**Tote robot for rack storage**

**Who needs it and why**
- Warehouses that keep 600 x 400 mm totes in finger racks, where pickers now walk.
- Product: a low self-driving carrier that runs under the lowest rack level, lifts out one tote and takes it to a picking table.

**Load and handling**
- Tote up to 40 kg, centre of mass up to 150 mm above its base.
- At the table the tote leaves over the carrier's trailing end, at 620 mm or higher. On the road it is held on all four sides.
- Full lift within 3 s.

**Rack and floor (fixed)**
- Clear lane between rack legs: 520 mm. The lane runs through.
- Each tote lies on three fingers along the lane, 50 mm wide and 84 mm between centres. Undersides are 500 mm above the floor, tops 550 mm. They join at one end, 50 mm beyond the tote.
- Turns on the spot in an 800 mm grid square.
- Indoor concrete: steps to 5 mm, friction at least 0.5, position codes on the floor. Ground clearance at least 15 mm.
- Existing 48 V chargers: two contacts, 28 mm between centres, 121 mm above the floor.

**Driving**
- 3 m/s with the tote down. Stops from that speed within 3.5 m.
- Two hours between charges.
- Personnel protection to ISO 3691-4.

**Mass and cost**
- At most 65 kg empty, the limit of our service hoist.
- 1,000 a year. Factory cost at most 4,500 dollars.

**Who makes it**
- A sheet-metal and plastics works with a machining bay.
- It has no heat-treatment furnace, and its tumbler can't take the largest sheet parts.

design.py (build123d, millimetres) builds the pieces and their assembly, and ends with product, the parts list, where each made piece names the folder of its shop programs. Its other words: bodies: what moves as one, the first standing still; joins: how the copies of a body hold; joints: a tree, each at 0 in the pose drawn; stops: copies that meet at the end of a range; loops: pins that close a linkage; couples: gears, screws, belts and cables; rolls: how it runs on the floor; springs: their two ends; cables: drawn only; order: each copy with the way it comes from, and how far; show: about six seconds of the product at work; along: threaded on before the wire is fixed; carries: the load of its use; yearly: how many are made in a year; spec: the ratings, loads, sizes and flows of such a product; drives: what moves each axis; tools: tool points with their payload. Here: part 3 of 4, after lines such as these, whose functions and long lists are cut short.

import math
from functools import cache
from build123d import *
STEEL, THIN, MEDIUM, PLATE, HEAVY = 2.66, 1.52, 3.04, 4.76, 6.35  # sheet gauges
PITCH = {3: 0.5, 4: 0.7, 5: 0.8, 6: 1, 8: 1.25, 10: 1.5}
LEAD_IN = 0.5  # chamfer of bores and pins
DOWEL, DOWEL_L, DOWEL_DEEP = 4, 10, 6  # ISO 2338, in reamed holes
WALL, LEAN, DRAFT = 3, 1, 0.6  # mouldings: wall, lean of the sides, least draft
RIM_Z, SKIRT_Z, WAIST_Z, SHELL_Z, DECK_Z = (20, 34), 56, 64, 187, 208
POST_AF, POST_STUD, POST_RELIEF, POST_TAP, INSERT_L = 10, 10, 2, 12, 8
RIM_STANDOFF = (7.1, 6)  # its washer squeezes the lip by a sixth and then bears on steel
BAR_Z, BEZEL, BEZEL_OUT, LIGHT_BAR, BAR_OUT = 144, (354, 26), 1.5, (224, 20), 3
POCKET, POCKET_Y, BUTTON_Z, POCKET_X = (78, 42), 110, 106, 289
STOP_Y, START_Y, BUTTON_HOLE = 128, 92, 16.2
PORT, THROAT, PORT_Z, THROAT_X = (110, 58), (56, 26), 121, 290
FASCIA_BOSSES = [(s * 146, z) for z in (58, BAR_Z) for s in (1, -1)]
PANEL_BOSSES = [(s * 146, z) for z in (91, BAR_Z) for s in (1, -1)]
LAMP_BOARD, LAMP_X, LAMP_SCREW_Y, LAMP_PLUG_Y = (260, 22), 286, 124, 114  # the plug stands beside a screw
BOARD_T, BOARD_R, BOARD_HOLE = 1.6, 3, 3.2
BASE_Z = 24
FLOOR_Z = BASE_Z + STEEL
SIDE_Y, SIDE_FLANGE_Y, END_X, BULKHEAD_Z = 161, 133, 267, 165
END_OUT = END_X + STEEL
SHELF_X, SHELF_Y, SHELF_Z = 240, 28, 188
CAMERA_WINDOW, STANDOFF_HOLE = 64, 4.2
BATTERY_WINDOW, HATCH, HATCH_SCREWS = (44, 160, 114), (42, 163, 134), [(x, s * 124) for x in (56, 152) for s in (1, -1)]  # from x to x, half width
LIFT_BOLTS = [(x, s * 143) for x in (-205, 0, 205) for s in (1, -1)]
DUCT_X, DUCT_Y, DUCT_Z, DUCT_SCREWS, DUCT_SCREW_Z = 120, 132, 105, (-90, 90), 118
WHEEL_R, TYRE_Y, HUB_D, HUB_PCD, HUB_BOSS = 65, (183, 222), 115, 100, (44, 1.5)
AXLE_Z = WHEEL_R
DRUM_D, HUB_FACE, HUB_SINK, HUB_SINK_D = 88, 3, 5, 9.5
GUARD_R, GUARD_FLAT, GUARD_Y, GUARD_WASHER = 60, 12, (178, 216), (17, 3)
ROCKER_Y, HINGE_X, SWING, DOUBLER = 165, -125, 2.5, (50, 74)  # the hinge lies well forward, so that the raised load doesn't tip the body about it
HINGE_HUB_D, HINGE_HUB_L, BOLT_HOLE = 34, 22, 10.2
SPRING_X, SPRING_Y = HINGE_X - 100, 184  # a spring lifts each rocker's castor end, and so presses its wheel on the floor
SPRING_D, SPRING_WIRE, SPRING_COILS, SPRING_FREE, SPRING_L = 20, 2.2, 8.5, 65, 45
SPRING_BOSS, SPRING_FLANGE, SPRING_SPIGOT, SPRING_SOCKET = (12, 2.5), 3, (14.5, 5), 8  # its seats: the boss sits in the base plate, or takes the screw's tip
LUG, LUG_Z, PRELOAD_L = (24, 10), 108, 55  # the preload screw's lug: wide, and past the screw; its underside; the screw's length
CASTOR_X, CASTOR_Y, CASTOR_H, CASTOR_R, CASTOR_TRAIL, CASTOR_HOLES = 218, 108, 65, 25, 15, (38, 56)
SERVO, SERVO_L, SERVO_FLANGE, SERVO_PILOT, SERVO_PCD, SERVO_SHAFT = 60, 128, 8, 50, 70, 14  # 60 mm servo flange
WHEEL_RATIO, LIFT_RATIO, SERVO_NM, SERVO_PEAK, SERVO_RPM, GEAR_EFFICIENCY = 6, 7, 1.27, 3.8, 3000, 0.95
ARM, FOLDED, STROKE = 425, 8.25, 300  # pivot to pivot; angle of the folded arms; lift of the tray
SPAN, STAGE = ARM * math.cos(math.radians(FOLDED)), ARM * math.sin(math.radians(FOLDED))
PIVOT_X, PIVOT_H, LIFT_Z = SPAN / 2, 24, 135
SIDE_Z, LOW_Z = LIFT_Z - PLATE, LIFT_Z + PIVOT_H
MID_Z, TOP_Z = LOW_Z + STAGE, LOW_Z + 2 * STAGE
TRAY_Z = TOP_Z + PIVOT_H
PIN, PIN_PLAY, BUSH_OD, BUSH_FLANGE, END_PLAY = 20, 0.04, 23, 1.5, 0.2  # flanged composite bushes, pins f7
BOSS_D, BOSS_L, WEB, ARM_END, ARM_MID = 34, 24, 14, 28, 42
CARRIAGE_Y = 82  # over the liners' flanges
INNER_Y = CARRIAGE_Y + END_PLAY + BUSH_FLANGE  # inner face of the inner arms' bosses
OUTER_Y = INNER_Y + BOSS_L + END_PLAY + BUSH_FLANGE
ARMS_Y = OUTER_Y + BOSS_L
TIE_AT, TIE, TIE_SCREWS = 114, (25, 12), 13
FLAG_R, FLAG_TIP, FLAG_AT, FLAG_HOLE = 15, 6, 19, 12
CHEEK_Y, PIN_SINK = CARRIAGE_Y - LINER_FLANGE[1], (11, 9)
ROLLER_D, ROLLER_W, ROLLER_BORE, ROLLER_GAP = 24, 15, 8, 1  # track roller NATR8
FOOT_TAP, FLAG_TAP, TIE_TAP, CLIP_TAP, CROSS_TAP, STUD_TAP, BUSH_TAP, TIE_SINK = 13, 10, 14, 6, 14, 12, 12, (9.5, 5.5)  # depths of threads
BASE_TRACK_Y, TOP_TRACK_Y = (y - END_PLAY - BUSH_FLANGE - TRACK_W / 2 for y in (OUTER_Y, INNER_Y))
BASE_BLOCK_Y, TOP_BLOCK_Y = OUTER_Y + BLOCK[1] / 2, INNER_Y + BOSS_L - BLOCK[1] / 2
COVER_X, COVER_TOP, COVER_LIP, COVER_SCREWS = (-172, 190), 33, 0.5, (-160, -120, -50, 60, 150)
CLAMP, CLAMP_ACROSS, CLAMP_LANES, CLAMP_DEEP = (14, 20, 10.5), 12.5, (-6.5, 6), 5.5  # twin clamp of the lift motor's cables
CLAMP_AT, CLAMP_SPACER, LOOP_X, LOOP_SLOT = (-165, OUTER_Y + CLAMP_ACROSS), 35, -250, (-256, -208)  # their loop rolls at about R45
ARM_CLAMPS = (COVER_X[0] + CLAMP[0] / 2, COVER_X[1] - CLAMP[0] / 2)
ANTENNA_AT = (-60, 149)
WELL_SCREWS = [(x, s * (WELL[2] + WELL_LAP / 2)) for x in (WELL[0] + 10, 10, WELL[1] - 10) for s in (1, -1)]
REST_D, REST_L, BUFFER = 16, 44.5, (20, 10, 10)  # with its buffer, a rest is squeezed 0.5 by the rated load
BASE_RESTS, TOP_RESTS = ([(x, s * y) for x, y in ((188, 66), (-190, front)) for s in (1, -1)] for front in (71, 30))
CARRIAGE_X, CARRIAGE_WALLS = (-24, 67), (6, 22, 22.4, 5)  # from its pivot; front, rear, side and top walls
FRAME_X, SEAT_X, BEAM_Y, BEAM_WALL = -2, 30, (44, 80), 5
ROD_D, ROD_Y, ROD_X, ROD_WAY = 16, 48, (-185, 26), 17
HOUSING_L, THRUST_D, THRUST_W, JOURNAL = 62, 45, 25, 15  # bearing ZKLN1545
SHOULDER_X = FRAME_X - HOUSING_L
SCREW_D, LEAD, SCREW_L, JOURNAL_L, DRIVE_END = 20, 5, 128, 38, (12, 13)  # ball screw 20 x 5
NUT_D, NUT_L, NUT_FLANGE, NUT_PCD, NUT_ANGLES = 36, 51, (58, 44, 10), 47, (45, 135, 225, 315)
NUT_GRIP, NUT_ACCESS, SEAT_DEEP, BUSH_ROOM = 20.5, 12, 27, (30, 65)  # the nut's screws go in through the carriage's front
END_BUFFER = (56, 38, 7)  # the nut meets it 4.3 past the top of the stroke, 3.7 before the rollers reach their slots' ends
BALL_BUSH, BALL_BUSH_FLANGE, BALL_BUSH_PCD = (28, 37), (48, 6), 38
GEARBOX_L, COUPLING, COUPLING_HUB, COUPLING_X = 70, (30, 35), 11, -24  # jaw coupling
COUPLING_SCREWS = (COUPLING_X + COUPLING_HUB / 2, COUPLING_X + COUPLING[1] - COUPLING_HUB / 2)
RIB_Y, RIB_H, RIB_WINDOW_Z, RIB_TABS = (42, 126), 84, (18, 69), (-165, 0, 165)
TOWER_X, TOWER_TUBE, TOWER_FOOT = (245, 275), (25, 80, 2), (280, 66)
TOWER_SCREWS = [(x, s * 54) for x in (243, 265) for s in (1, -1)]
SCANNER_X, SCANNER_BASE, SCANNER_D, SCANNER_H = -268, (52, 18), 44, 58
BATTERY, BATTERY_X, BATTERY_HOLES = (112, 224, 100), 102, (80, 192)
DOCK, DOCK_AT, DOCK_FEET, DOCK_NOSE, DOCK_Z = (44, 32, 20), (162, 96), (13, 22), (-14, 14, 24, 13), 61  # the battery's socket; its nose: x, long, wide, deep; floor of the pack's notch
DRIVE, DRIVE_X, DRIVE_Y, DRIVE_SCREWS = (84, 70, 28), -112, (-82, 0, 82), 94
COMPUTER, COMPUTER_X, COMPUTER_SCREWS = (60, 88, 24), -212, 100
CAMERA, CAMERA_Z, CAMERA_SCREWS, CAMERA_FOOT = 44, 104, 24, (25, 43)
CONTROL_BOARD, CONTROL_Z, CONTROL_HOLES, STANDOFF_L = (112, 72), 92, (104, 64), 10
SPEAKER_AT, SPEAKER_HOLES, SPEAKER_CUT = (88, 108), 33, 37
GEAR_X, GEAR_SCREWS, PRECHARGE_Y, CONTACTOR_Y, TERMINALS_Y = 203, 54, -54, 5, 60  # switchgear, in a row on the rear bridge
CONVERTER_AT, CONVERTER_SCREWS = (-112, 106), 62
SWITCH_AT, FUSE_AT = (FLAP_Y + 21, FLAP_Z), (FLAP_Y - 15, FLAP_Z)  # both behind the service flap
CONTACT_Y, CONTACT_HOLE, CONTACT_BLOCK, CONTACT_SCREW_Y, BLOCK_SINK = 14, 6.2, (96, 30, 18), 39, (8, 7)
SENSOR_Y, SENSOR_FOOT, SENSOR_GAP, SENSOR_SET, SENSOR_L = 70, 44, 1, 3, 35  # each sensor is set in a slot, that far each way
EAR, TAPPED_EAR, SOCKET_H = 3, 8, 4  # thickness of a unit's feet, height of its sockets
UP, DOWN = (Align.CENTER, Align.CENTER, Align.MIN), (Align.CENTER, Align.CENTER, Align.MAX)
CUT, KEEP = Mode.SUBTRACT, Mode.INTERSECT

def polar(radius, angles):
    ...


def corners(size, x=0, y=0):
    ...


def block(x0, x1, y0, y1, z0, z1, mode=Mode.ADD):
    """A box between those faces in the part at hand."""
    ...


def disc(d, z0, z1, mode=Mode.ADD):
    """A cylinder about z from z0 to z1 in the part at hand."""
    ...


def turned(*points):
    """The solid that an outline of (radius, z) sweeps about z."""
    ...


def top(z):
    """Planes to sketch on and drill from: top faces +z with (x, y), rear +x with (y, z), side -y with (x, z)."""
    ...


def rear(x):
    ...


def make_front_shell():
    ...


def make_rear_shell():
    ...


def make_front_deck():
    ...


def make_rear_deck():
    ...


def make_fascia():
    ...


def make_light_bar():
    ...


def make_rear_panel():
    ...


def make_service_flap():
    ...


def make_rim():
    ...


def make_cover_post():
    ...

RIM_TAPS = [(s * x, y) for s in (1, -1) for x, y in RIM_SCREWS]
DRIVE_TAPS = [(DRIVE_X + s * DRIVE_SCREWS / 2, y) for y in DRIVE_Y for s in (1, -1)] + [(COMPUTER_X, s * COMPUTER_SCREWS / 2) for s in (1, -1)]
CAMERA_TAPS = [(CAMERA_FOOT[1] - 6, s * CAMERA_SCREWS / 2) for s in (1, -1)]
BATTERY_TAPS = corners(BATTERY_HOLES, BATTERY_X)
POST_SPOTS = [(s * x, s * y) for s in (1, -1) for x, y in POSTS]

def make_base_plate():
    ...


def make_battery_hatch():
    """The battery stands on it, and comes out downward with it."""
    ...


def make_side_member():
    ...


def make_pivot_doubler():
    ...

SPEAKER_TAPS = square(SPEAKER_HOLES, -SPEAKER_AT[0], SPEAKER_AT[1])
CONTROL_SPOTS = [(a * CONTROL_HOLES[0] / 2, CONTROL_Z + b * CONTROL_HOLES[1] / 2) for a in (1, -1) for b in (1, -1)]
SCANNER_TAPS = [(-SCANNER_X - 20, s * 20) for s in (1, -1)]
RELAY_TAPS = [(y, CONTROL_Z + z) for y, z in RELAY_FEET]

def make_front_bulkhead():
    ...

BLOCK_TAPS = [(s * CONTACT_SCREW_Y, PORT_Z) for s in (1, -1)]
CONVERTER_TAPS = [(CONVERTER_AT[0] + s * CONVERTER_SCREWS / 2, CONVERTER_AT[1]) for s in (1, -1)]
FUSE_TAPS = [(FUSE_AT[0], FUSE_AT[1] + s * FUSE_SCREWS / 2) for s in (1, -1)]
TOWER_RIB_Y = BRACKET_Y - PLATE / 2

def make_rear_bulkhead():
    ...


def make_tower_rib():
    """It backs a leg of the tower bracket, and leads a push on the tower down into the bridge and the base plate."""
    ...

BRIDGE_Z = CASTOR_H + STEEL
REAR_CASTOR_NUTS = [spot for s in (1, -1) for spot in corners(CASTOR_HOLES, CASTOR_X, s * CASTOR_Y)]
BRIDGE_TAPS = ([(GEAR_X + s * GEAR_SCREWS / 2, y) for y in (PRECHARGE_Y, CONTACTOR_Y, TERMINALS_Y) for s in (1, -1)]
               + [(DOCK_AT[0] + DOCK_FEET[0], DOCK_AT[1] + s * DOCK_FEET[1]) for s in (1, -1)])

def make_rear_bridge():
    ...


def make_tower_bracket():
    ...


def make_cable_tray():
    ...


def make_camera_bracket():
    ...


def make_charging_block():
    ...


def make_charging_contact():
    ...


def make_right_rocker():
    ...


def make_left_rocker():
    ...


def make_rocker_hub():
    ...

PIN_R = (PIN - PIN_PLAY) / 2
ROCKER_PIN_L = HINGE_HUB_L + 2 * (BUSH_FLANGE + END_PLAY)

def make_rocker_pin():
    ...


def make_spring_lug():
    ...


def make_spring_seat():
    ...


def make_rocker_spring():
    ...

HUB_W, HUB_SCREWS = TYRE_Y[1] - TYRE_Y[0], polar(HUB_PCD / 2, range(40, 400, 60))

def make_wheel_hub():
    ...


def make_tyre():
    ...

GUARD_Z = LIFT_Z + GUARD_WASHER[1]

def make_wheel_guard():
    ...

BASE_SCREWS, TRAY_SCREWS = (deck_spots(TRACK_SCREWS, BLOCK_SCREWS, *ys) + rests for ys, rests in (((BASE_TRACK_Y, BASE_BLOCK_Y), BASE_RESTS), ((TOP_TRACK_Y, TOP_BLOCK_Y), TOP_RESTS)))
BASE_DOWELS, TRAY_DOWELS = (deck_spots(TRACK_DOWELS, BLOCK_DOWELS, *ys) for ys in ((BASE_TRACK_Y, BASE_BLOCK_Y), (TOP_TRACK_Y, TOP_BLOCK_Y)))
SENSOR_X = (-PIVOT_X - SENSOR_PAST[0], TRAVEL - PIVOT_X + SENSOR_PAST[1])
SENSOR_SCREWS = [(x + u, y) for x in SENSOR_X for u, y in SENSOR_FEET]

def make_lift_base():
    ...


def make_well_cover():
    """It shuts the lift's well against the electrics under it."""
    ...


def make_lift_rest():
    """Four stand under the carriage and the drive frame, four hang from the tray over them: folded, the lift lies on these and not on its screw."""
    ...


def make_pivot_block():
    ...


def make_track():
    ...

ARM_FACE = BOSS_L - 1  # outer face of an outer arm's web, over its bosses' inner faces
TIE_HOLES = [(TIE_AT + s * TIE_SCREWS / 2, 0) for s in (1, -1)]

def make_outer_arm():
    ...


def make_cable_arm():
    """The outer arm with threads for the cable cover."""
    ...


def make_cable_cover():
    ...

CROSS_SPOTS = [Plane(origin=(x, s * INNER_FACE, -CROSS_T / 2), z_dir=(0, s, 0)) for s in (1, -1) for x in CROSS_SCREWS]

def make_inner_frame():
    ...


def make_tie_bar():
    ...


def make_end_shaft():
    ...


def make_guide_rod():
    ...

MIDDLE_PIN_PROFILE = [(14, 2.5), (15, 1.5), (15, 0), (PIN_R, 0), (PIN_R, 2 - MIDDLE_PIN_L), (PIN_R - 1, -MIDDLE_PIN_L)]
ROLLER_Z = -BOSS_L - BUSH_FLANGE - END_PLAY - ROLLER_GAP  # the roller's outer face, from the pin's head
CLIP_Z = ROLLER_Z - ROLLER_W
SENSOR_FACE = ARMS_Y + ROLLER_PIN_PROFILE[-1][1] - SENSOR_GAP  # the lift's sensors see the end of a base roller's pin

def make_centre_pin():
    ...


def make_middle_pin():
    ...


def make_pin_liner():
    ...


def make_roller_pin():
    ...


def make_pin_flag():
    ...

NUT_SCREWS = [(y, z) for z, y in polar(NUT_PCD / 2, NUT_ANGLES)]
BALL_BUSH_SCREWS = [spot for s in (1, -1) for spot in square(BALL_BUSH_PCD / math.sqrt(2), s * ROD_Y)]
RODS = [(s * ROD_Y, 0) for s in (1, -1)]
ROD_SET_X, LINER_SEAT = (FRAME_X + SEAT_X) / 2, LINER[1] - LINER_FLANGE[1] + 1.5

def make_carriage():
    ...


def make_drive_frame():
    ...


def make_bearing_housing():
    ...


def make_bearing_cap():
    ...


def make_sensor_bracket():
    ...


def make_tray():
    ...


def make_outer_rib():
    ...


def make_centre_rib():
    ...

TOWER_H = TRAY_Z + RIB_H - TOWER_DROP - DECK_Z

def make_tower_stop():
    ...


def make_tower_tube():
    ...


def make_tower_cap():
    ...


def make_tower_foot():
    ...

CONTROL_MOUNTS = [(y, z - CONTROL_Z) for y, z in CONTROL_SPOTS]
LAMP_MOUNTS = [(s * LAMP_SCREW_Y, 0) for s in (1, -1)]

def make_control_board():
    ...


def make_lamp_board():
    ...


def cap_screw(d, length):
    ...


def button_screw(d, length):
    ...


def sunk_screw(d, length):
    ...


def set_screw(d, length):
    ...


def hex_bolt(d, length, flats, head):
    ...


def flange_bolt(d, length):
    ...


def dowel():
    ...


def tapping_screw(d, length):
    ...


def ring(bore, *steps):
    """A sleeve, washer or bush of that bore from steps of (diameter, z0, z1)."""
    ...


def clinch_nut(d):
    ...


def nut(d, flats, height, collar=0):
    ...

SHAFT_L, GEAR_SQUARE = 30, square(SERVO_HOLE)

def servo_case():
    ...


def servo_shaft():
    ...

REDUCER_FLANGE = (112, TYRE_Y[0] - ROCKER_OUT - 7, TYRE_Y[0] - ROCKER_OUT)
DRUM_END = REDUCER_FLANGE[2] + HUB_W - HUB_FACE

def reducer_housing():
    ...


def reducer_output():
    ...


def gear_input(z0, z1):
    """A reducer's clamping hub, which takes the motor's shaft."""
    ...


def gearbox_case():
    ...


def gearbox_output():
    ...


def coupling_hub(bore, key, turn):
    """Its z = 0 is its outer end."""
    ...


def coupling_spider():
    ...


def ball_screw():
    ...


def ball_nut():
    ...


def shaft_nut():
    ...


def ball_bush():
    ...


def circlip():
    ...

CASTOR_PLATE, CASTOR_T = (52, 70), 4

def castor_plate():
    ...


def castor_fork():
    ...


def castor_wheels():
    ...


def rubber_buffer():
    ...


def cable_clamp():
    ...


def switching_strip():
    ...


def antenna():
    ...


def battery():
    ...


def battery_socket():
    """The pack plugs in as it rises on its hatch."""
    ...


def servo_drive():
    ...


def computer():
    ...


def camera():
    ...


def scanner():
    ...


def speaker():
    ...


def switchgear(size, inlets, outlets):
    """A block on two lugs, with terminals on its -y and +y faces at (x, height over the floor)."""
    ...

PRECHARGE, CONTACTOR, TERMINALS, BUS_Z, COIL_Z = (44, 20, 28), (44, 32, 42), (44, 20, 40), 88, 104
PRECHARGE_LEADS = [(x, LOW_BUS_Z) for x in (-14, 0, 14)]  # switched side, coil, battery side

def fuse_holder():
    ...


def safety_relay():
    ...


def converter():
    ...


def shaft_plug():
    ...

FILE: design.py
def ring_terminal():
    with BuildPart() as lug:
        disc(12, 0, 1)
        block(0, 12, -3, 3, 0, 1)
        add(Solid.make_cylinder(3, 10, Plane(origin=(12, 0, 3), z_dir=(1, 0, 0))))
        block(11, 13, -2, 2, 0, 3)
        Hole(3.2)
    return lug.part


def proximity_switch():
    with BuildPart() as body:
        disc(8, -SENSOR_L, 0)
        chamfer(body.edges().filter_by(GeomType.CIRCLE), 0.4)
    return body.part


STOP_COLLAR, STOP_RISE, STOP_TRAVEL, BUTTON_TRAVEL = (36, 8), 27, 4, 2.5


def stop_body():
    d, h = STOP_COLLAR
    return turned((6.7, h), (d / 2 - 1.5, h), (d / 2, h - 1.5), (d / 2, 0), (8, 0), (8, -9.5), (0, -9.5), (0, 0.2), (6.7, 0.2))


def stop_head():
    with BuildPart() as head:
        disc(30, STOP_RISE - 14, STOP_RISE)
        fillet(head.edges().sort_by(Axis.Z)[-1], 7)
        fillet(head.edges().sort_by(Axis.Z)[0], 1.5)
        disc(13.1, 0.2 + STOP_TRAVEL, STOP_RISE - 14)
    return head.part


def stop_contacts():
    with BuildPart() as contacts:
        block(-10, 10, -10, 10, -15.5, -9.5)
        with Locations((0, 0, -15.5)), GridLocations(8.8, 0, 2, 1):
            Box(8.5, 17.8, 12.5, align=DOWN)
        with Locations((0, 0, -28)), GridLocations(8.8, 13.3, 2, 2):
            Box(2.8, 0.5, 6, align=DOWN)
    return contacts.part


def button_body():
    with BuildPart() as body:
        add(turned((6.1, 2), (8.2, 2), (9, 1.2), (9, 0), (8, 0), (8, -15), (7, -15), (7, -26), (0, -26), (0, -0.5 - BUTTON_TRAVEL), (6.1, -0.5 - BUTTON_TRAVEL)))
        with Locations((0, 0, -26)), GridLocations(4, 0, 3, 1):
            Box(0.5, 2.8, 7, align=DOWN)
    return body.part


def button_nut():
    with BuildPart() as part:
        with BuildSketch(top(-2)):
            RegularPolygon(9, 6, major_radius=False)
            Circle(8.04, mode=CUT)
        extrude(amount=-3)
    return part.part


def button_cap():
    return turned((0, 2.3), (5.7, 2.3), (6, 2), (6, -0.5), (0, -0.5))


# ======== Assembly. Of two copies the first is the right one (+y), the lower one or the rear one.
SIDES, HALVES = (1, -1), (Location(), Rot(0, 0, 180))
X, Y, Z = Vector(1, 0, 0), Vector(0, 1, 0), Vector(0, 0, 1)
SLOPE = Vector(SPAN, 0, STAGE) / ARM
CROSS_Z = (LOW_Z + STAGE / 2, MID_Z + STAGE / 2)
CASTORS = [(x, s * CASTOR_Y) for x in (CASTOR_X, -CASTOR_X) for s in SIDES]
NUT_X, MOTOR_X = CARRIAGE_X[1] - PIVOT_X, SEAT_X + GEARBOX_L
STUD_X, BOARD_X, LAMP_BACK = END_OUT + CONTACT_BLOCK[2], STANDOFF_L - END_OUT, BOARD_T - LAMP_X


def at(x, y, z, up=Z, x_dir=None):
    """A place whose z points along up."""
    return Location(Plane(origin=(x, y, z), z_dir=up, x_dir=x_dir or (Y if abs(up.X) == 1 else X)))


def on(place, spots, z=0):
    return [place * Pos(*spot, z) for spot in spots]


def on_axis(x, y=0):
    return at(x, y, MID_Z, -X, Z)


def pivots(spots, y, way=1):
    """Both ends of the pivots at spots (x, z); z points outward, or with way = -1 inward."""
    return [at(x, s * y, z, way * s * Y) for x, z in spots for s in SIDES]


OUTER_ARMS = [at(0, s * OUTER_Y, z, s * Y, way) for z, way in zip(CROSS_Z, (-SLOPE, Vector(SLOPE))) for s in SIDES]
TIES = [place * Pos(TIE_AT, 0, -OUTER_Y) for place in OUTER_ARMS[::2]]
MOTORS = [at(0, s * ROCKER_Y, AXLE_Z, s * Y, -X) for s in SIDES] + [on_axis(MOTOR_X)]
REDUCERS = [place * Pos(0, 0, HEAVY) for place in MOTORS[:2]]
WHEELS = [place * Pos(0, 0, TYRE_Y[0] - ROCKER_Y) for place in MOTORS[:2]]
HINGE, CENTRES, MIDDLES = [(HINGE_X, AXLE_Z)], [(0, z) for z in CROSS_Z], [(PIVOT_X, MID_Z), (-PIVOT_X, MID_Z)]
HUB_Y = SIDE_Y + END_PLAY + BUSH_FLANGE
SPRINGS = [at(SPRING_X, s * SPRING_Y, 0, Z, s * X) for s in SIDES]
SPRING_FOOT = FLOOR_Z + SPRING_FLANGE
SPRING_HEAD = SPRING_FOOT + SPRING_L
PRELOAD_TIP = SPRING_HEAD + SPRING_FLANGE + SPRING_BOSS[1] - SPRING_SOCKET
ROLLER_PINS = pivots([(-PIVOT_X, LOW_Z)], ARMS_Y) + pivots([(-PIVOT_X, TOP_Z)], INNER_Y + BOSS_L)
BUSHES = (pivots([(PIVOT_X, LOW_Z), CENTRES[0]], INNER_Y + BOSS_L) + pivots(MIDDLES[1:], INNER_Y, -1)  # lower inner frame
          + pivots(CENTRES[1:], INNER_Y + BOSS_L) + pivots(MIDDLES[:1], INNER_Y, -1)  # upper inner frame
          + pivots(MIDDLES + [(PIVOT_X, TOP_Z)], OUTER_Y, -1))  # outer arms
DECKS = (at(0, 0, LIFT_Z), at(0, 0, TRAY_Z, -Z))
BLOCKS = [deck * Pos(PIVOT_X, s * way * y, 0) for deck, y, way in zip(DECKS, (BASE_BLOCK_Y, TOP_BLOCK_Y), SIDES) for s in SIDES]
TRACKS = [deck * Pos(0, s * way * y, 0) for deck, y, way in zip(DECKS, (BASE_TRACK_Y, TOP_TRACK_Y), SIDES) for s in SIDES]
RESTS = on(DECKS[0], BASE_RESTS) + on(DECKS[1], [(x, -y) for x, y in TOP_RESTS])
INNER_FRAMES = [Pos(0, 0, z) * Rot(0, FOLDED + turn, 0) for z, turn in zip(CROSS_Z, (0, 180))]
CLAMPS = [Pos(*CLAMP_AT, SIDE_Z - CLAMP_SPACER)] + [OUTER_ARMS[0] * at(x, COVER_TOP - THIN, CLAMP_ACROSS, Y, -X) for x in ARM_CLAMPS]
COUPLING_BORES = ((DRIVE_END[0], 4), (SERVO_SHAFT, 5))  # and their keys
STOP, START = (at(-POCKET_X, -y, BUTTON_Z, -X) for y in (STOP_Y, START_Y))
SWITCH = at(END_OUT, *SWITCH_AT, X)
CONTROL, LAMP = at(BOARD_X, 0, CONTROL_Z, X), at(LAMP_BACK, 0, BAR_Z, -X, -Y)
BACK, FRONT = rear(0).location, HALVES[1] * rear(0).location  # the bulkheads' own (y, z), and x outward
STUDS = [at(END_OUT, s * CONTACT_Y, PORT_Z, -X, -Z) for s in SIDES]
FLIP, STAND = Rot(180, 0, 0), Rot(90, 0, 0)
SMALL_NUTS = {"Base plate-1": [at(x, y, BASE_Z, -Z) for x, y in CAMERA_TAPS] + on(Location(), HATCH_SCREWS, FLOOR_Z),
              **{f"Side member-{i}": [half * at(x, SIDE_Y, DUCT_SCREW_Z, Y) for x in DUCT_SCREWS] for i, half in enumerate(HALVES, 1)},
              "Rear bulkhead-1": [at(END_X, y, z, -X) for y, z in BLOCK_TAPS + FUSE_TAPS] + on(BACK, CONVERTER_TAPS, END_OUT),
              "Front bulkhead-1": [at(-END_X, -y, z, X) for y, z in RELAY_TAPS],
              "Rear bridge-1": [at(x, y, CASTOR_H, -Z) for x, y in BRIDGE_TAPS]}
UNIT_SCREWS = on(Location(), BRIDGE_TAPS, BRIDGE_Z + EAR) + [at(END_X - EAR, y, z, -X) for y, z in CONVERTER_TAPS] + on(BACK, FUSE_TAPS, END_OUT + EAR) + on(FRONT, RELAY_TAPS, END_OUT + EAR)
LARGE_NUTS = {**{f"Side member-{i}": [at(x, y, SIDE_Z - STEEL, -Z) for x, y in LIFT_BOLTS[i - 1::2]] for i in (1, 2)}, "Rear bridge-1": on(Location(), REAR_CASTOR_NUTS, BRIDGE_Z)}

if __name__ == "__main__":
    side_member, cable_tray, guard, rim, post = make_side_member(), make_cable_tray(), make_wheel_guard(), make_rim(), make_cover_post()
    rocker_hub, rocker_pin, wheel_hub, tyre, contact = make_rocker_hub(), make_rocker_pin(), make_wheel_hub(), make_tyre(), make_charging_contact()
    pivot_block, track, inner_frame, outer_arm, tie_bar = make_pivot_block(), make_track(), make_inner_frame(), make_outer_arm(), make_tie_bar()
    end_shaft, guide_rod, centre_pin, flag, middle_pin, roller_pin = make_end_shaft(), make_guide_rod(), make_centre_pin(), make_pin_flag(), make_middle_pin(), make_roller_pin()
    outer_rib, centre_rib, tower_stop, doubler = make_outer_rib(), make_centre_rib(), make_tower_stop(), make_pivot_doubler()
    tower_rib, rest, liner, sensor_bracket = make_tower_rib(), make_lift_rest(), make_pin_liner(), make_sensor_bracket()
    spring_lug, spring_seat, rocker_spring, preload_screw = make_spring_lug(), make_spring_seat(), make_rocker_spring(), hex_bolt(6, PRELOAD_L, 10, 4)
    strip, clamp, dowel_pin, post_bolt = switching_strip(), cable_clamp(), dowel(), flange_bolt(5, 10)
    cap_screw, button_screw, sunk_screw, set_screw, tapping_screw, ring, nut, clinch_nut = map(cache, (cap_screw, button_screw, sunk_screw, set_screw, tapping_screw, ring, nut, clinch_nut))
    case, shaft, housing, output, hub_input = servo_case(), servo_shaft(), reducer_housing(), reducer_output(), gear_input(0, DRUM_END - 7.1)
    plate, fork, wheels, drive, slider, clip = castor_plate(), castor_fork(), castor_wheels(), servo_drive(), ball_bush(), circlip()
    bumper, aerial, lug, sensor, button, cap = rubber_buffer(), antenna(), ring_terminal(), proximity_switch(), button_body(), button_cap()
    assembly = Compound(children=[
        Pos(0, 0, BASE_Z) * make_base_plate(),  # Base plate-1
        *[half * side_member for half in HALVES],  # Side member
        *[Pos(HINGE_X, s * (SIDE_Y - STEEL - PLATE / 2), AXLE_Z) * STAND * doubler for s in SIDES],  # Pivot doubler
        Location() * make_rear_bulkhead(),  # Rear bulkhead-1
        HALVES[1] * make_front_bulkhead(),  # Front bulkhead-1
        Location() * make_rear_bridge(),  # Rear bridge-1
        Location() * make_tower_bracket(),  # Tower bracket-1
        *[Pos(END_OUT, s * TOWER_RIB_Y, 0) * STAND * tower_rib for s in SIDES],  # Tower rib
        *[place * clinch_nut(4) for places in SMALL_NUTS.values() for place in places],  # Small clinch nut
        *[place * clinch_nut(6) for places in LARGE_NUTS.values() for place in places],  # Large clinch nut
        *[place * FLIP * ring(3, (STANDOFF_HOLE, 0, STANDOFF_L)) for place in on(FRONT, CONTROL_SPOTS, END_OUT)],  # Standoff
        *[half * cable_tray for half in HALVES],  # Cable tray
        *[half * at(x, SIDE_Y - STEEL - THIN, DUCT_SCREW_Z, -Y) * button_screw(4, 8) for half in HALVES for x in DUCT_SCREWS],  # Cable tray screw
        *[half * rim for half in HALVES],  # Rim
        *[half * strip for half in HALVES],  # Switching strip
        *[Pos(x, y, BASE_Z) * ring(4, (RIM_STANDOFF[0], 0, RIM_STANDOFF[1])) for x, y in RIM_TAPS],  # Rim standoff
        *[Pos(x, y, BASE_Z + RIM_STANDOFF[1]) * ring(4.3, (12, 0, 1)) for x, y in RIM_TAPS],  # Rim washer
        *[Pos(x, y, BASE_Z + RIM_STANDOFF[1] + 1) * button_screw(4, 6) for x, y in RIM_TAPS],  # Rim screw
        # covers
        Location() * make_rear_shell(),  # Rear shell-1
        HALVES[1] * make_front_shell(),  # Front shell-1
        Location() * make_rear_deck(),  # Rear deck-1
        HALVES[1] * make_front_deck(),  # Front deck-1
        *[at(x, y, SHELL_Z, -Z) * ring(4, (5, -INSERT_L, 0)) for x, y in POST_SPOTS],  # Deck insert
        *[Pos(x, y, FLOOR_Z) * post for x, y in POST_SPOTS],  # Cover post
        *[at(x, y, BASE_Z, -Z) * post_bolt for x, y in POST_SPOTS],  # Post screw
        HALVES[1] * make_fascia(),  # Fascia-1
        HALVES[1] * make_light_bar(),  # Light bar-1
        LAMP * make_lamp_board(),  # Lamp board-1
        *[place * FLIP * tapping_screw(2.9, 9.5) for place in on(LAMP, LAMP_MOUNTS)],  # Lamp board screw
        Location() * make_rear_panel(),  # Rear panel-1
        Location() * make_service_flap(),  # Service flap-1
        *[place * FLIP * tapping_screw(3.5, 13) for place in on(BACK, PANEL_BOSSES, END_X) + on(FRONT, FASCIA_BOSSES, END_X)],  # Panel screw
        STOP * stop_body(),  # Stop button body-1
        STOP * stop_head(),  # Stop button head-1
        STOP * ring(16, (20, -WALL - 4, -WALL)),  # Stop button nut-1
        STOP * stop_contacts(),  # Stop button contacts-1
        START * button,  # Start button body-1
        START * cap,  # Start button cap-1
        START * Pos(0, 0, 2 - WALL) * button_nut(),  # Start button nut-1
        SWITCH * button,  # Main switch body-1
        SWITCH * cap,  # Main switch cap-1
        SWITCH * Pos(0, 0, 2 - STEEL) * button_nut(),  # Main switch nut-1
        # running gear
        Location() * make_right_rocker(),  # Right rocker-1
        Location() * make_left_rocker(),  # Left rocker-1
        *[place * rocker_hub for place in pivots(HINGE, HUB_Y)],  # Rocker hub
        *[place * ring(PIN, (30, 0, BUSH_FLANGE), (BUSH_OD, -10, 0)) for place in pivots(HINGE, HUB_Y + HINGE_HUB_L) + pivots(HINGE, HUB_Y, -1)],  # Rocker bush
        *[place * rocker_pin for place in pivots(HINGE, SIDE_Y)],  # Rocker pin
        *[place * cap_screw(10, 55) for place in pivots(HINGE, SIDE_Y + ROCKER_PIN_L + 3)],  # Rocker bolt
        *[place * ring(10.5, (20, 0, 2)) for place in pivots(HINGE, SIDE_Y - STEEL - PLATE, -1)],  # Rocker washer
        *[place * nut(10, 16, 8.4, 3) for place in pivots(HINGE, SIDE_Y - STEEL - PLATE - 2, -1)],  # Rocker nut
        *[place * Pos(0, 0, LUG_Z) * spring_lug for place in SPRINGS],  # Spring lug
        *[place * end * spring_seat for end in (at(0, 0, FLOOR_Z), at(0, 0, SPRING_HEAD + SPRING_FLANGE, -Z)) for place in SPRINGS],  # Spring seat
        *[place * Pos(0, 0, SPRING_FOOT) * rocker_spring for place in SPRINGS],  # Rocker spring
        *[place * Pos(0, 0, PRELOAD_TIP + PRELOAD_L) * preload_screw for place in SPRINGS],  # Preload screw
        *[place * Pos(0, 0, LUG_Z + HEAVY) * nut(6, 10, 5.2) for place in SPRINGS],  # Preload lock nut
        *[place * case for place in MOTORS],  # Servo case
        *[place * shaft for place in MOTORS],  # Servo shaft
        *[place * FLIP * cap_screw(5, 20) for motor in MOTORS[:2] for place in on(motor, GEAR_SQUARE, -SERVO_FLANGE)],  # Wheel motor screw
        *[place * housing for place in REDUCERS],  # Hub reducer housing
        *[place * hub_input for place in REDUCERS],  # Hub reducer input
        *[place * output for place in REDUCERS],  # Hub reducer output
        *[place * wheel_hub for place in WHEELS],  # Wheel hub
        *[place * tyre for place in WHEELS],  # Tyre
        *[place * cap_screw(5, 40) for wheel in WHEELS for place in on(wheel, HUB_SCREWS, HUB_W - HUB_SINK)],  # Wheel screw
        *[place * Pos(0, 0, HUB_W + HUB_BOSS[1]) * button_screw(5, 10) for place in WHEELS],  # Wheel centre screw
        *[half * guard for half in HALVES],  # Wheel guard
        *[Pos(x, y, LIFT_Z) * ring(6.4, (GUARD_WASHER[0], 0, GUARD_WASHER[1])) for x, y in LIFT_BOLTS if not x],  # Guard washer
        *[Pos(x, y, CASTOR_H) * plate for x, y in CASTORS],  # Castor plate
        *[Pos(x, y, CASTOR_H) * fork for x, y in CASTORS],  # Castor fork
        *[at(x + CASTOR_TRAIL, y, CASTOR_R, Y) * wheels for x, y in CASTORS],  # Castor wheels
        *[at(u, v, CASTOR_H - CASTOR_T, -Z) * button_screw(6, 12) for x, y in CASTORS for u, v in corners(CASTOR_HOLES, x, y)],  # Castor screw
        # electrics
        Pos(BATTERY_X, 0, BASE_Z) * battery(),  # Battery-1
        Pos(0, 0, BASE_Z - MEDIUM) * make_battery_hatch(),  # Battery hatch-1
        *[at(x, y, BASE_Z - MEDIUM, -Z) * button_screw(4, 8) for x, y in BATTERY_TAPS + HATCH_SCREWS],  # Hatch screw
        *[Pos(DRIVE_X, y, FLOOR_Z) * drive for y in DRIVE_Y[::-1]],  # Servo drive
        Pos(COMPUTER_X, 0, FLOOR_Z) * computer(),  # Computer-1
        Pos(*DOCK_AT, BRIDGE_Z) * battery_socket(),  # Battery socket-1
        at(END_OUT, *FUSE_AT, X) * fuse_holder(),  # Fuse-1
        at(-END_OUT, 0, CONTROL_Z, -X, -Y) * safety_relay(),  # Safety relay-1
        Pos(GEAR_X, PRECHARGE_Y, BRIDGE_Z) * switchgear(PRECHARGE, [], PRECHARGE_LEADS),  # Precharge unit-1
        Pos(GEAR_X, CONTACTOR_Y, BRIDGE_Z) * switchgear(CONTACTOR, [(0, BUS_Z), (0, COIL_Z), *PRECHARGE_LEADS], [(0, BUS_Z)]),  # Contactor-1
        Pos(GEAR_X, TERMINALS_Y, BRIDGE_Z) * switchgear(TERMINALS, [(0, BUS_Z), (-14, 100), (14, 100)], [(x, 100) for x in (-14, 0, 14)]),  # Terminal block-1
        at(END_X, *CONVERTER_AT, -X, -Y) * converter(),  # Converter-1
        *[at(x, y, BASE_Z, -Z) * button_screw(4, 10) for x, y in DRIVE_TAPS],  # Underside screw
        *[place * button_screw(4, 8) for place in UNIT_SCREWS],  # Unit screw
        Location() * make_camera_bracket(),  # Camera bracket-1
        Pos(0, 0, CAMERA_Z) * camera(),  # Floor camera-1
        *[Pos(0, s * CAMERA_SCREWS / 2, CAMERA_Z + THIN) * button_screw(4, 8) for s in SIDES],  # Camera screw
        *[Pos(x, y, FLOOR_Z + THIN) * button_screw(4, 8) for x, y in CAMERA_TAPS],  # Bracket screw
        *[Pos(x, y, LIFT_Z + THIN) * button_screw(4, 6) for x, y in SENSOR_SCREWS],  # Sensor bracket screw
        CONTROL * make_control_board(),  # Control board-1
        *[place * button_screw(3, 6) for place in on(CONTROL, CONTROL_MOUNTS, BOARD_T) + on(FRONT, SPEAKER_TAPS, END_OUT + 0.8)],  # Board screw
        at(-END_OUT, *SPEAKER_AT, -X) * speaker(),  # Speaker-1
        Pos(SCANNER_X, 0, SHELF_Z) * scanner(),  # Scanner-1
        *[Pos(-x, y, SHELF_Z + SCANNER_BASE[1] - 3) * cap_screw(3, 20) for x, y in SCANNER_TAPS],  # Scanner screw
        at(END_OUT, 0, PORT_Z, X) * make_charging_block(),  # Charging block-1
        *[place * cap_screw(4, 16) for place in on(BACK, BLOCK_TAPS, STUD_X - BLOCK_SINK[1])],  # Charging block screw
        *[at(STUD_X, s * CONTACT_Y, PORT_Z, X) * contact for s in SIDES],  # Charging contact
        *[stud * Pos(0, 0, z) * nut(6, 10, 5.2) for z in (0, 6.2) for stud in STUDS],  # Contact nut
        *[stud * Pos(0, 0, 5.2) * lug for stud in STUDS],  # Ring terminal
        *[Pos(ANTENNA_AT[0], s * ANTENNA_AT[1], LIFT_Z) * aerial for s in SIDES],  # Antenna
        # scissor
        DECKS[0] * make_lift_base(),  # Lift base-1
        *[Pos(x, y, LIFT_Z if x else GUARD_Z + MEDIUM) * cap_screw(6, 20) for x, y in LIFT_BOLTS],  # Lift bolt
        DECKS[0] * make_well_cover(),  # Well cover-1
        *[place * button_screw(4, 6) for place in on(DECKS[0], WELL_SCREWS, THIN)],  # Well cover screw
        *[place * rest for place in RESTS],  # Lift rest

        *[place * Pos(0, 0, REST_L) * bumper for place in RESTS],  # Rubber buffer
        *[place * clamp for place in CLAMPS],  # Cable clamp
        CLAMPS[0] * ring(4.3, (8, 0, CLAMP_SPACER)),  # Clamp spacer-1
        Pos(*CLAMP_AT, LIFT_Z) * cap_screw(4, 50),  # Cable clamp screw-1
        *[place * Pos(0, 0, THIN) * button_screw(4, 10) for place in CLAMPS[1:]],  # Arm clamp screw
        *[Pos(x, 0, LIFT_Z) * sensor_bracket for x in SENSOR_X],  # Sensor bracket
        *[at(x, SENSOR_FACE, LOW_Z, Y) * sensor for x in SENSOR_X],  # Lift sensor
        *[at(x, y, LOW_Z, Y) * nut(8, 13, 4) for y in (SENSOR_Y, SENSOR_Y - THIN - 4) for x in SENSOR_X],  # Sensor nut
        *[place * pivot_block for place in BLOCKS],  # Pivot block
        *[place * track for place in TRACKS],  # Track
        *[at(x, y, SIDE_Z + 0.1, -Z) * sunk_screw(5, 16) for x, y in BASE_SCREWS],  # Base screw
        *[Pos(x, y, TRAY_Z + PLATE - 0.1) * sunk_screw(5, 16) for x, y in TRAY_SCREWS],  # Tray screw
        *[place * dowel_pin for deck, spots in zip(DECKS, (BASE_DOWELS, TRAY_DOWELS)) for place in on(deck, spots, DOWEL_DEEP - LEAD_IN - DOWEL_L)],  # Deck dowel
        *[at(PIVOT_X, -ARMS_Y, z, Y) * end_shaft for z in (LOW_Z, TOP_Z)],  # End shaft
        *[at(PIVOT_X, out.Y * ARMS_Y, TOP_Z, out) * shaft_plug() for out in (Y, -Y)],  # Shaft plug
        *[place * at(PIN_R + 10, 0, PIVOT_H, X) * set_screw(5, 10) for place in BLOCKS],  # Shaft set screw
        *[place * inner_frame for place in INNER_FRAMES],  # Inner frame
        *[place * spot.location * Pos(0, 0, -0.1) * sunk_screw(5, 12) for place in INNER_FRAMES for spot in CROSS_SPOTS],  # Cross web screw
        OUTER_ARMS[0] * make_cable_arm(),  # Cable arm-1
        *[place * outer_arm for place in OUTER_ARMS[1:]],  # Outer arm
        *[place * ring(PIN, (30, 0, BUSH_FLANGE), (BUSH_OD, -20, 0)) for place in BUSHES],  # Pivot bush
        *[place * tie_bar for place in TIES],  # Tie bar
        *[arm * Pos(TIE_AT, 0, -DOWEL_L / 2) * dowel_pin for arm in OUTER_ARMS],  # Tie bar dowel
        *[place * cap_screw(5, 30) for arm in OUTER_ARMS for place in on(arm, TIE_HOLES, ARM_FACE - TIE_SINK[1])],  # Tie bar screw
        *[arm * Pos(0, 0, BOSS_L) * centre_pin for arm in OUTER_ARMS],  # Centre pin
        *[arm * Pos(0, 0, BOSS_L) * flag for arm in OUTER_ARMS],  # Pin flag
        *[arm * Pos(-FLAG_AT, 0, BOSS_L + STEEL) * button_screw(5, 10) for arm in OUTER_ARMS],  # Flag screw
        *[place * middle_pin for place in pivots(MIDDLES, ARMS_Y + END_PLAY)],  # Middle pin
        *[place * cap_screw(6, 70) for place in pivots(MIDDLES, ARMS_Y + END_PLAY + MIDDLE_PIN_PROFILE[0][1] - PIN_SINK[1])],  # Middle pin screw
        *[place * liner for place in pivots(MIDDLES, CARRIAGE_Y)],  # Pin liner
        *[Pos(ROD_SET_X, y, MID_Z + ROD_D / 2 + 16) * set_screw(6, 16) for y, z in RODS],  # Pin set screw
        *[place * roller_pin for place in ROLLER_PINS],  # Roller pin
        *[place * ring(ROLLER_BORE, (19, CLIP_Z, CLIP_Z + 0.4), (12, CLIP_Z, ROLLER_Z), (19, ROLLER_Z - 0.4, ROLLER_Z)) for place in ROLLER_PINS],  # Roller inner ring
        *[place * ring(12.1, (ROLLER_D, CLIP_Z + 0.5, ROLLER_Z - 0.5)) for place in ROLLER_PINS],  # Roller outer ring
        *[place * Pos(0, 0, CLIP_Z - 0.85) * clip for place in ROLLER_PINS],  # Circlip
        OUTER_ARMS[0] * make_cable_cover(),  # Cable cover-1
        *[OUTER_ARMS[0] * Pos(x, 0, ARM_FACE + THIN) * button_screw(4, 10) for x in COVER_SCREWS],  # Cable cover screw
        # lift drive
        Pos(0, 0, MID_Z) * make_drive_frame(),  # Drive frame-1
        on_axis(SEAT_X) * gearbox_case(),  # Gearbox case-1
        on_axis(SEAT_X) * gear_input(3 - GEARBOX_L, -33.1),  # Gearbox input-1
        on_axis(SEAT_X) * gearbox_output(),  # Gearbox output-1
        *[place * FLIP * cap_screw(5, 16) for place in on(MOTORS[2], GEAR_SQUARE, -SERVO_FLANGE)],  # Lift motor screw
        on_axis(COUPLING_X + COUPLING[1]) * coupling_hub(*COUPLING_BORES[1], 90),  # Coupling-1
        on_axis(COUPLING_X + COUPLING[1]) * coupling_spider(),  # Coupling spider-1
        at(COUPLING_X, 0, MID_Z, X, Z) * coupling_hub(*COUPLING_BORES[0], 0),  # Coupling hub-1
        *[Pos(x, 0, MID_Z + d / 2 + 0.4 * key + 6) * set_screw(4, 6) for x, (d, key) in zip(COUPLING_SCREWS, COUPLING_BORES)],  # Coupling set screw
        on_axis(FRAME_X) * make_bearing_housing(),  # Bearing housing-1
        on_axis(SHOULDER_X) * make_bearing_cap(),  # Bearing cap-1
        on_axis(SHOULDER_X - HEAVY) * ring(END_BUFFER[1], (END_BUFFER[0], 0, END_BUFFER[2])),  # End buffer-1
        *[place * cap_screw(6, 110) for place in on(on_axis(SHOULDER_X), GEAR_SQUARE, HEAVY)],  # Housing screw
        on_axis(SHOULDER_X) * ring(32.1, (THRUST_D, -THRUST_W, 0)),  # Thrust bearing outer ring-1
        on_axis(SHOULDER_X) * ring(JOURNAL, (32, -THRUST_W, 0)),  # Thrust bearing inner ring-1
        on_axis(SHOULDER_X + THRUST_W + 10) * shaft_nut(),  # Lock nut-1
        on_axis(SHOULDER_X) * ball_screw(),  # Ball screw-1
        on_axis(NUT_X) * ball_nut(),  # Ball nut-1
        *[at(NUT_X - NUT_GRIP, y, MID_Z + z, -X) * cap_screw(6, 30) for y, z in NUT_SCREWS],  # Ball nut screw
        Pos(-PIVOT_X, 0, MID_Z) * make_carriage(),  # Carriage-1
        *[on_axis(NUT_X, y) * slider for y, z in RODS],  # Ball bush
        *[at(NUT_X + BALL_BUSH_FLANGE[1], y, MID_Z + z, X) * cap_screw(4, 16) for y, z in BALL_BUSH_SCREWS],  # Ball bush screw
        *[on_axis(ROD_X[1], y) * guide_rod for y, z in RODS],  # Guide rod
        # tray and tower
        Pos(0, 0, TRAY_Z) * make_tray(),  # Tray-1
        *[Pos(0, s * RIB_Y[1], TRAY_Z) * STAND * outer_rib for s in SIDES],  # Outer rib
        *[Pos(0, s * RIB_Y[0], TRAY_Z) * STAND * centre_rib for s in SIDES],  # Centre rib
        Pos(0, 0, DECK_Z) * make_tower_foot(),  # Tower foot-1
        Pos(TOWER_X[0] + TOWER_TUBE[0] / 2, 0, DECK_Z) * make_tower_tube(),  # Tower tube-1
        Pos(TOWER_X[0] + TOWER_TUBE[0] / 2, 0, DECK_Z + TOWER_H - PLATE) * make_tower_cap(),  # Tower cap-1
        *[Pos(0, s * (TOWER_TUBE[1] + PLATE) / 2, DECK_Z) * STAND * tower_stop for s in SIDES],  # Tower stop
        *[Pos(x, y, DECK_Z) * button_screw(5, 12) for x, y in TOWER_SCREWS],  # Tower screw
    ])


# ======== Product
def n(name, *numbers):
    """Copies of a piece by their numbers."""
    return [f"{name}-{i}" for i in numbers or (1,)]


def run(name, last, count=None):
    """The first copies of a piece, or that count of them up to the last."""
    return n(name, *range(last - (count or last) + 1, last + 1))


def each(number, *names):
    return [f"{name}-{number}" for name in names]


def made(material, finish, *names, **more):
    return {name: {"folder": name.lower().replace(" ", "_"), "material": material, "finish": finish, **more} for name in names}


def threads(d, spots, z0, z1, male=False, pitch=None):
    return [{"male": male, "d": d, "pitch": pitch or PITCH[d], "from": [x, y, z0], "to": [x, y, z1]} for x, y in spots]


def unit(name, material, finish, grams, tapped_holes=None):
    return {"bought": name, "material": material, "finish": finish, "grams": grams, **({"threads": tapped_holes} if tapped_holes else {})}


def standard(name, *pieces, finish="zinc steel"):
    return {piece: {"bought": name, "finish": finish} for piece in pieces}


def hinge(name, parent, body, point, axis, limits=None, **more):
    return {"name": name, "type": "hinge", "on": parent, "moves": body, "at": list(point), "axis": list(axis), **({"range": list(limits)} if limits else {}), **more}


def slide(name, parent, body, point, axis, travel):
    return {"name": name, "type": "slide", "on": parent, "moves": body, "at": list(point), "axis": list(axis), "range": [0, travel]}


def put(copies, way=Z, travel=40):
    return {"put": [copies] if isinstance(copies, str) else copies, "from": list(way), "travel": travel}


def lower(copies, *moves):
    """Into the frame from above, then by those moves backwards."""
    return {"put": [copies] if isinstance(copies, str) else copies, "path": [list(move) for move in (*moves, 200 * Z)]}


def group(name, first, *steps):
    return {"group": name, "steps": [{"put": [first] if isinstance(first, str) else first}, *steps]}


ORIGIN, BLACK, ANODISED, DARK, BRIGHT = [(0, 0)], "black paint", "black anodised", "blackened steel", "bright steel"
MILD, SHEET_AL, BAR_AL, CAST_AL, BLEND = "mild steel S235", "aluminium 5052-H32", "aluminium 6061-T6", "aluminium A356", "PC-ABS"
STRUCTURAL, GALVANISED, ALLOY, SHAFTING = "structural steel S355", "galvanised steel DX51D", "alloy steel 42CrMo4", "hardened shaft steel"
SERVO_NAME = "servo motor 60 mm, 48 V 400 W, 1.27 N m, 3000 rpm, with spring brake and 17-bit encoder"
REDUCER_NAME = f"planetary hub reducer {WHEEL_RATIO}:1, 25 N m, 3 kN radial, sealed"
GEARBOX_NAME = f"planetary gearbox 60 mm, {LIFT_RATIO}:1, 28 N m, output flange tapped M6"
SCREW_NAME = "ball screw and nut 20 x 5, thread 128 long, 15.2 kN, with wipers, flange tapped M6"
BEARING_NAME = "axial angular contact ball bearing ZKLN1545-2RS, 15 x 45 x 25, 17.9 kN"
ROLLER_NAME = "needle track roller NATR8, 8 x 24 x 15, 5.5 kN"
CASTOR_NAME = "AGV twin-wheel swivel castor 50, polyurethane, 65 high, plate 52 x 70, holes 38 x 56, 80 kg"
STOP_NAME = "emergency stop button 16 mm, 30 mm head, 36 mm yellow collar, twist release, 2 NC"
START_NAME, SWITCH_NAME = (f"panel push button 16 mm, {action}, flush, 3 A" for action in ("momentary", "latching"))

pieces = {
    **made(MILD, BLACK, "Base plate", "Side member", "Pivot doubler", "Rear bulkhead", "Front bulkhead", "Rear bridge", "Tower bracket", "Tower rib", "Right rocker", "Left rocker", "Rocker hub", "Spring lug"),
    **made("spring steel", "zinc steel", "Rocker spring"),
    **made(STRUCTURAL, DARK, "Bearing cap"),
    **made(SHEET_AL, "aluminium", "Cable tray"),
    **made(GALVANISED, "zinc steel", "Camera bracket", "Sensor bracket"),
    **made(BLEND, "#f26a1b plastic", "Rear shell", "Front shell"),
    **made(BLEND, "#3b3d41 plastic", "Rear deck", "Front deck"),
    **made(BLEND, "#161618 plastic", "Fascia", "Rear panel"),
    **made("PC", "#25e055 plastic", "Light bar"),
    **made("rubber EPDM", "black rubber", "Rim", "Service flap"),
    **made("TPU", "#2a2a2c plastic", "Tyre"),
    **made("FR4", "green", "Control board", "Lamp board"),
    **made("phenolic laminate", "brown plastic", "Charging block"),
    **made("brass C360", "nickel", "Charging contact"),
    **made(BAR_AL, "aluminium", "Cover post"),
    **made(BAR_AL, ANODISED, "Wheel hub", "Tie bar", "Pivot block", "Bearing housing", "Lift rest"),
    **made("aluminium 7075-T6", ANODISED, "Track"),
    **made(BAR_AL, BLACK, "Lift base"),
    **made(SHEET_AL, BLACK, "Battery hatch", "Wheel guard", "Well cover", "Cable cover", "Tray", "Outer rib", "Centre rib", "Tower foot", "Tower cap", "Tower stop"),
    **made("aluminium 6063-T6", BLACK, "Tower tube"),
    **made(CAST_AL, BLACK, "Inner frame", "Outer arm", "Cable arm", "Drive frame", "Carriage"),  # the foundry delivers them in T6, a step that the shop doesn't have
    **made(SHAFTING, BRIGHT, "End shaft", "Guide rod"),
    **made(ALLOY, "nickel", "Roller pin", "Rocker pin"),
    **made(ALLOY, DARK, "Middle pin", "Pin liner"),
    **made(STRUCTURAL, "zinc steel", "Centre pin", "Spring seat"),
    **made(MILD, "zinc steel", "Pin flag"),
    "Servo case": unit(SERVO_NAME, "aluminium", BLACK, 1350),
    "Servo shaft": unit(SERVO_NAME, "steel", BRIGHT, 250),
    "Hub reducer housing": unit(REDUCER_NAME, "steel", DARK, 950, threads(5, GEAR_SQUARE, 0, 10)),
    "Hub reducer input": unit(REDUCER_NAME, "steel", BRIGHT, 100),
    "Hub reducer output": unit(REDUCER_NAME, "steel", DARK, 750, threads(5, HUB_SCREWS, REDUCER_FLANGE[2], REDUCER_FLANGE[1]) + threads(5, ORIGIN, DRUM_END, DRUM_END - 7)),
    "Gearbox case": unit(GEARBOX_NAME, "steel", DARK, 800, threads(6, GEAR_SQUARE, 0, -21) + threads(5, GEAR_SQUARE, -GEARBOX_L, 12 - GEARBOX_L)),
    "Gearbox input": unit(GEARBOX_NAME, "steel", BRIGHT, 80),
    "Gearbox output": unit(GEARBOX_NAME, "steel", BRIGHT, 150),
    **{name: unit(f"jaw coupling hub 30, bore {d} with keyway", "aluminium", "aluminium", 19,
                  [{"male": False, "d": 4, "pitch": PITCH[4], "from": [COUPLING[0] / 2, 0, COUPLING_HUB / 2], "to": [d / 2 + 0.4 * key, 0, COUPLING_HUB / 2]}])
       for name, (d, key) in zip(("Coupling hub", "Coupling"), COUPLING_BORES)},
    "Coupling spider": unit("backlash-free spider for a jaw coupling 30, 98 Shore A, 12.5 N m, 25 N m peak, 0.09 radial", "TPU", "red plastic", 4),
    "End buffer": unit("polyurethane buffer ring 38 x 56 x 7, 90 Shore A", "TPU", "black rubber", 11),
    "Ball screw": unit(SCREW_NAME, "bearing steel", BRIGHT, 360, threads(SCREW_D, ORIGIN, 0, SCREW_L, True, LEAD) + threads(JOURNAL, ORIGIN, -JOURNAL_L, 1 - THRUST_W, True, 1)),
    "Ball nut": unit(SCREW_NAME, "bearing steel", "grey steel", 338, threads(SCREW_D, ORIGIN, -NUT_FLANGE[2], NUT_L - NUT_FLANGE[2], pitch=LEAD) + threads(6, polar(NUT_PCD / 2, NUT_ANGLES), 0, -NUT_FLANGE[2])),
    "Lock nut": unit("precision lock nut M15x1, 30 x 10", "steel", DARK, 36, threads(JOURNAL, ORIGIN, 0, 10, pitch=1)),
    "Thrust bearing outer ring": unit(BEARING_NAME, "bearing steel", BRIGHT, 110),
    "Thrust bearing inner ring": unit(BEARING_NAME, "bearing steel", BRIGHT, 100),
    "Ball bush": unit("linear ball bush 16 x 28 x 37, flanged, 774 N", "bearing steel", BRIGHT, 120),
    "Pivot bush": unit("flanged composite bush 20 x 23 x 21.5, flange 30", "mild steel strip with sintered bronze and PTFE lining", "tin-plated steel", 19.6),
    "Rocker bush": unit("flanged composite bush 20 x 23 x 11.5, flange 30", "mild steel strip with sintered bronze and PTFE lining", "tin-plated steel", 11.7),
    "Roller inner ring": unit(ROLLER_NAME, "bearing steel", BRIGHT, 10),
    "Roller outer ring": unit(ROLLER_NAME, "bearing steel", BRIGHT, 31),
    "Circlip": {**unit("shaft circlip DIN 471 8 x 0.8, groove 7.6 x 0.9", "spring steel", "blackened spring steel", 0.24), "flexible": True},
    "Castor plate": unit(CASTOR_NAME, "steel", "zinc steel", 150),
    "Castor fork": unit(CASTOR_NAME, "steel", "zinc steel", 130),
    "Castor wheels": unit(CASTOR_NAME, "polyurethane on aluminium", "dark grey plastic", 130),
    "Rubber buffer": unit("rubber buffer 20 x 10, 70 Shore A, 280 N/mm, stud M6 x 10", "rubber", "black rubber", 9, threads(6, ORIGIN, 0, -BUFFER[2], True)),
    "Cable clamp": unit("twin cord grip clamp for cables of 5 and 6 mm, thread M4", "PA6", "black plastic", 3, threads(4, ORIGIN, 0, -CLAMP[2])),
    "Clamp spacer": unit("aluminium round spacer M4 x 35, plain, outside 8", "aluminium", "aluminium", 3.4),
    "Shaft plug": {**unit("finned push-in plug for a 14 mm bore, head 19", "HDPE", "black plastic", 0.8), "flexible": True},
    "Switching strip": unit("safety switching strip 8 x 3.2, with 8.2 kohm end resistor", "rubber EPDM", "black rubber", 22),
    "Safety relay": unit("safety relay 24 V 3 W, four two-channel inputs with cross-short detection, monitored reset, delayed outputs", "PA6", "yellow plastic", 130),
    "Precharge unit": unit("precharge relay with resistor 47 ohm 25 W, for 48 V, coil 24 V", "PA6", "grey plastic", 45),
    "Battery socket": unit("floating blind-mate battery connector 60 V 50 A, with charge and signal contacts", "PA6", "black plastic", 50),
    "Battery": unit("LiFePO4 battery pack 48 V 12 Ah, 40 A, with BMS protection, enable input, thermistor and CAN", "steel", BLACK, 5000, threads(4, corners(BATTERY_HOLES), 0, 8)),
    "Servo drive": unit("servo drive 48 V, 10 A, 30 A peak, CANopen, with brake output, limit and home inputs and two-channel safe torque off", "aluminium", ANODISED, 300,
                        threads(4, [(s * DRIVE_SCREWS / 2, 0) for s in SIDES], 0, TAPPED_EAR)),
    "Computer": unit("fanless navigation computer 24 V 15 W, with Wi-Fi", "aluminium", ANODISED, 250, threads(4, [(0, s * COMPUTER_SCREWS / 2) for s in SIDES], 0, TAPPED_EAR)),
    "Floor camera": unit("floor code camera with ring light, 24 V 3 W", "aluminium", ANODISED, 120, threads(4, [(0, s * CAMERA_SCREWS / 2) for s in SIDES], 0, -9)),
    "Scanner": unit("2D laser scanner, 24 V 2 W, 8 m, with two switching field outputs", "PC", "black plastic", 140),
    "Antenna": unit("stub antenna 2.4 and 5 GHz, stud M6", "ABS", "black plastic", 12, threads(6, ORIGIN, 0, -9, True)),
    "Speaker": unit("voice loudspeaker 40 mm with square frame, 4 ohm, 3 W", "zinc steel", "zinc steel", 44),
    "Fuse": unit("panel fuse holder with 40 A 58 V fuse and a 5 A tap", "PA6", "black plastic", 60),
    "Contactor": unit("DC contactor 48 V 50 A, coil 24 V 3 W, with mirror contact", "PA6", "grey plastic", 130),
    "Terminal block": unit("two-pole distribution block 48 V 60 A, with three self-resetting 20 A breakers", "PA6", "grey plastic", 80),
    "Converter": unit("DC/DC converter 48 V to 24 V, 72 W", "aluminium", "aluminium", 100),
    "Ring terminal": unit("ring terminal M6, 4 to 6 mm2", "copper", "tin", 3),
    "Lift sensor": unit("inductive proximity switch M8, 24 V, 2 mm", "stainless steel 304", "stainless steel", 12, threads(8, ORIGIN, 0, -SENSOR_L, True, 1)),
    "Stop button body": unit(STOP_NAME, "PA6", "yellow plastic", 10, threads(16, ORIGIN, -9.5, -0.5, True, 1)),
    "Stop button head": unit(STOP_NAME, "PA6", "red plastic", 6),
    "Stop button nut": unit(STOP_NAME, "PA6", "grey plastic", 1.5, threads(16, ORIGIN, -WALL - 4, -WALL, pitch=1)),
    "Stop button contacts": unit(STOP_NAME, "PA6", "grey plastic", 5),
    **{f"{piece} {part}": entry for piece, name in (("Start button", START_NAME), ("Main switch", SWITCH_NAME)) for part, entry in (
        ("body", unit(name, "stainless steel 304", DARK, 13.7, threads(16, ORIGIN, 0, -15, True, 1))),
        ("cap", unit(name, "stainless steel 304", DARK, 2.3)),
        ("nut", unit(name, "brass", "nickel", 2.4, threads(16, ORIGIN, -2, -5, pitch=1))))},
    "Rim washer": unit("large washer ISO 7093 M4, 4.3 x 12 x 1", "steel", "zinc steel", 0.8),
    "Guard washer": unit("thick washer DIN 7349 M6, 6.4 x 17 x 3", "steel", "zinc steel", 4.6),
    "Post screw": unit("hex flange bolt M5 x 10, class 8.8, zinc plated, DIN 6921", "steel", "zinc steel", 4.4, threads(5, ORIGIN, 0, -10, True)),  # a ring spanner reaches it under the rim
    **standard("ISO2338 4x10", "Deck dowel", "Tie bar dowel", finish=BRIGHT),
    **standard("CLINCH M4", "Small clinch nut"), **standard("CLINCH M6", "Large clinch nut"),
    **standard("STANDOFF M3x10", "Standoff"), **standard("STANDOFF M4x6", "Rim standoff"), **standard("INSERT M4x8", "Deck insert", finish="brass"),
    **standard("ISO7089 M10", "Rocker washer"), **standard("ISO7040 M10", "Rocker nut"),
    **standard(f"ISO4017 M6x{PRELOAD_L}", "Preload screw"), **standard("ISO4032 M6", "Preload lock nut"),
    **standard("ISO4032 M6", "Contact nut", finish="brass"), **standard("ISO4035 M8x1", "Sensor nut"),
    **standard("TAPPING 2.9x9.5", "Lamp board screw"), **standard("TAPPING 3.5x13", "Panel screw"),
    # All machine screws and set screws go in with medium threadlocker.
    **standard("ISO7380 M3x6", "Board screw"), **standard("ISO7380 M4x6", "Rim screw", "Sensor bracket screw", "Well cover screw"), **standard("ISO7380 M4x10", "Underside screw"),
    **standard("ISO7380 M4x8", "Cable tray screw", "Bracket screw", "Hatch screw", "Unit screw", "Camera screw"), **standard("ISO7380 M4x10", "Cable cover screw", "Arm clamp screw", finish=DARK),
    **standard("ISO7380 M5x10", "Wheel centre screw", "Flag screw"), **standard("ISO7380 M5x12", "Tower screw"), **standard("ISO4762 M4x50", "Cable clamp screw"),
    **standard("ISO10642 M5x16", "Base screw", "Tray screw", finish=DARK), **standard("ISO10642 M5x12", "Cross web screw"),
    **standard("ISO4026 M4x6", "Coupling set screw", finish=DARK), **standard("ISO4026 M5x10", "Shaft set screw", finish=DARK), **standard("ISO4026 M6x16", "Pin set screw", finish=DARK),
    **standard("ISO4762 M3x20", "Scanner screw", finish=DARK), **standard("ISO4762 M4x16", "Charging block screw", "Ball bush screw"),
    **standard("ISO4762 M5x16", "Lift motor screw"), **standard("ISO4762 M5x20", "Wheel motor screw"),
    **standard("ISO4762 M5x30", "Tie bar screw"), **standard("ISO4762 M5x40", "Wheel screw"), **standard("ISO7380 M6x12", "Castor screw"),
    **standard("ISO4762 M6x20", "Lift bolt"), **standard("ISO4762 M6x30", "Ball nut screw"), **standard("ISO4762 M6x70", "Middle pin screw", finish=DARK),
    **standard("ISO4762 M6x110", "Housing screw"), **standard("ISO4762 M10x55", "Rocker bolt"),
}

HANDS = ((1, "right", Y), (2, "left", -Y))
CASTOR_NAMES = [f"{end} {hand}" for end in ("rear", "front") for hand in ("right", "left")]
ROLLER_NAMES = [f"{level} {hand} roller" for level in ("base", "top") for hand in ("right", "left")]
ARM_NAMES = n("Cable arm") + run("Outer arm", 3)
FRAME_BUSHES = (run("Pivot bush", 6), run("Pivot bush", 10, 4))
ARM_BUSHES = (n("Pivot bush", 11), n("Pivot bush", 12), n("Pivot bush", 13, 15), n("Pivot bush", 14, 16))
ROLLER_HOSTS = ARM_NAMES[:2] + n("Inner frame", 2, 2)
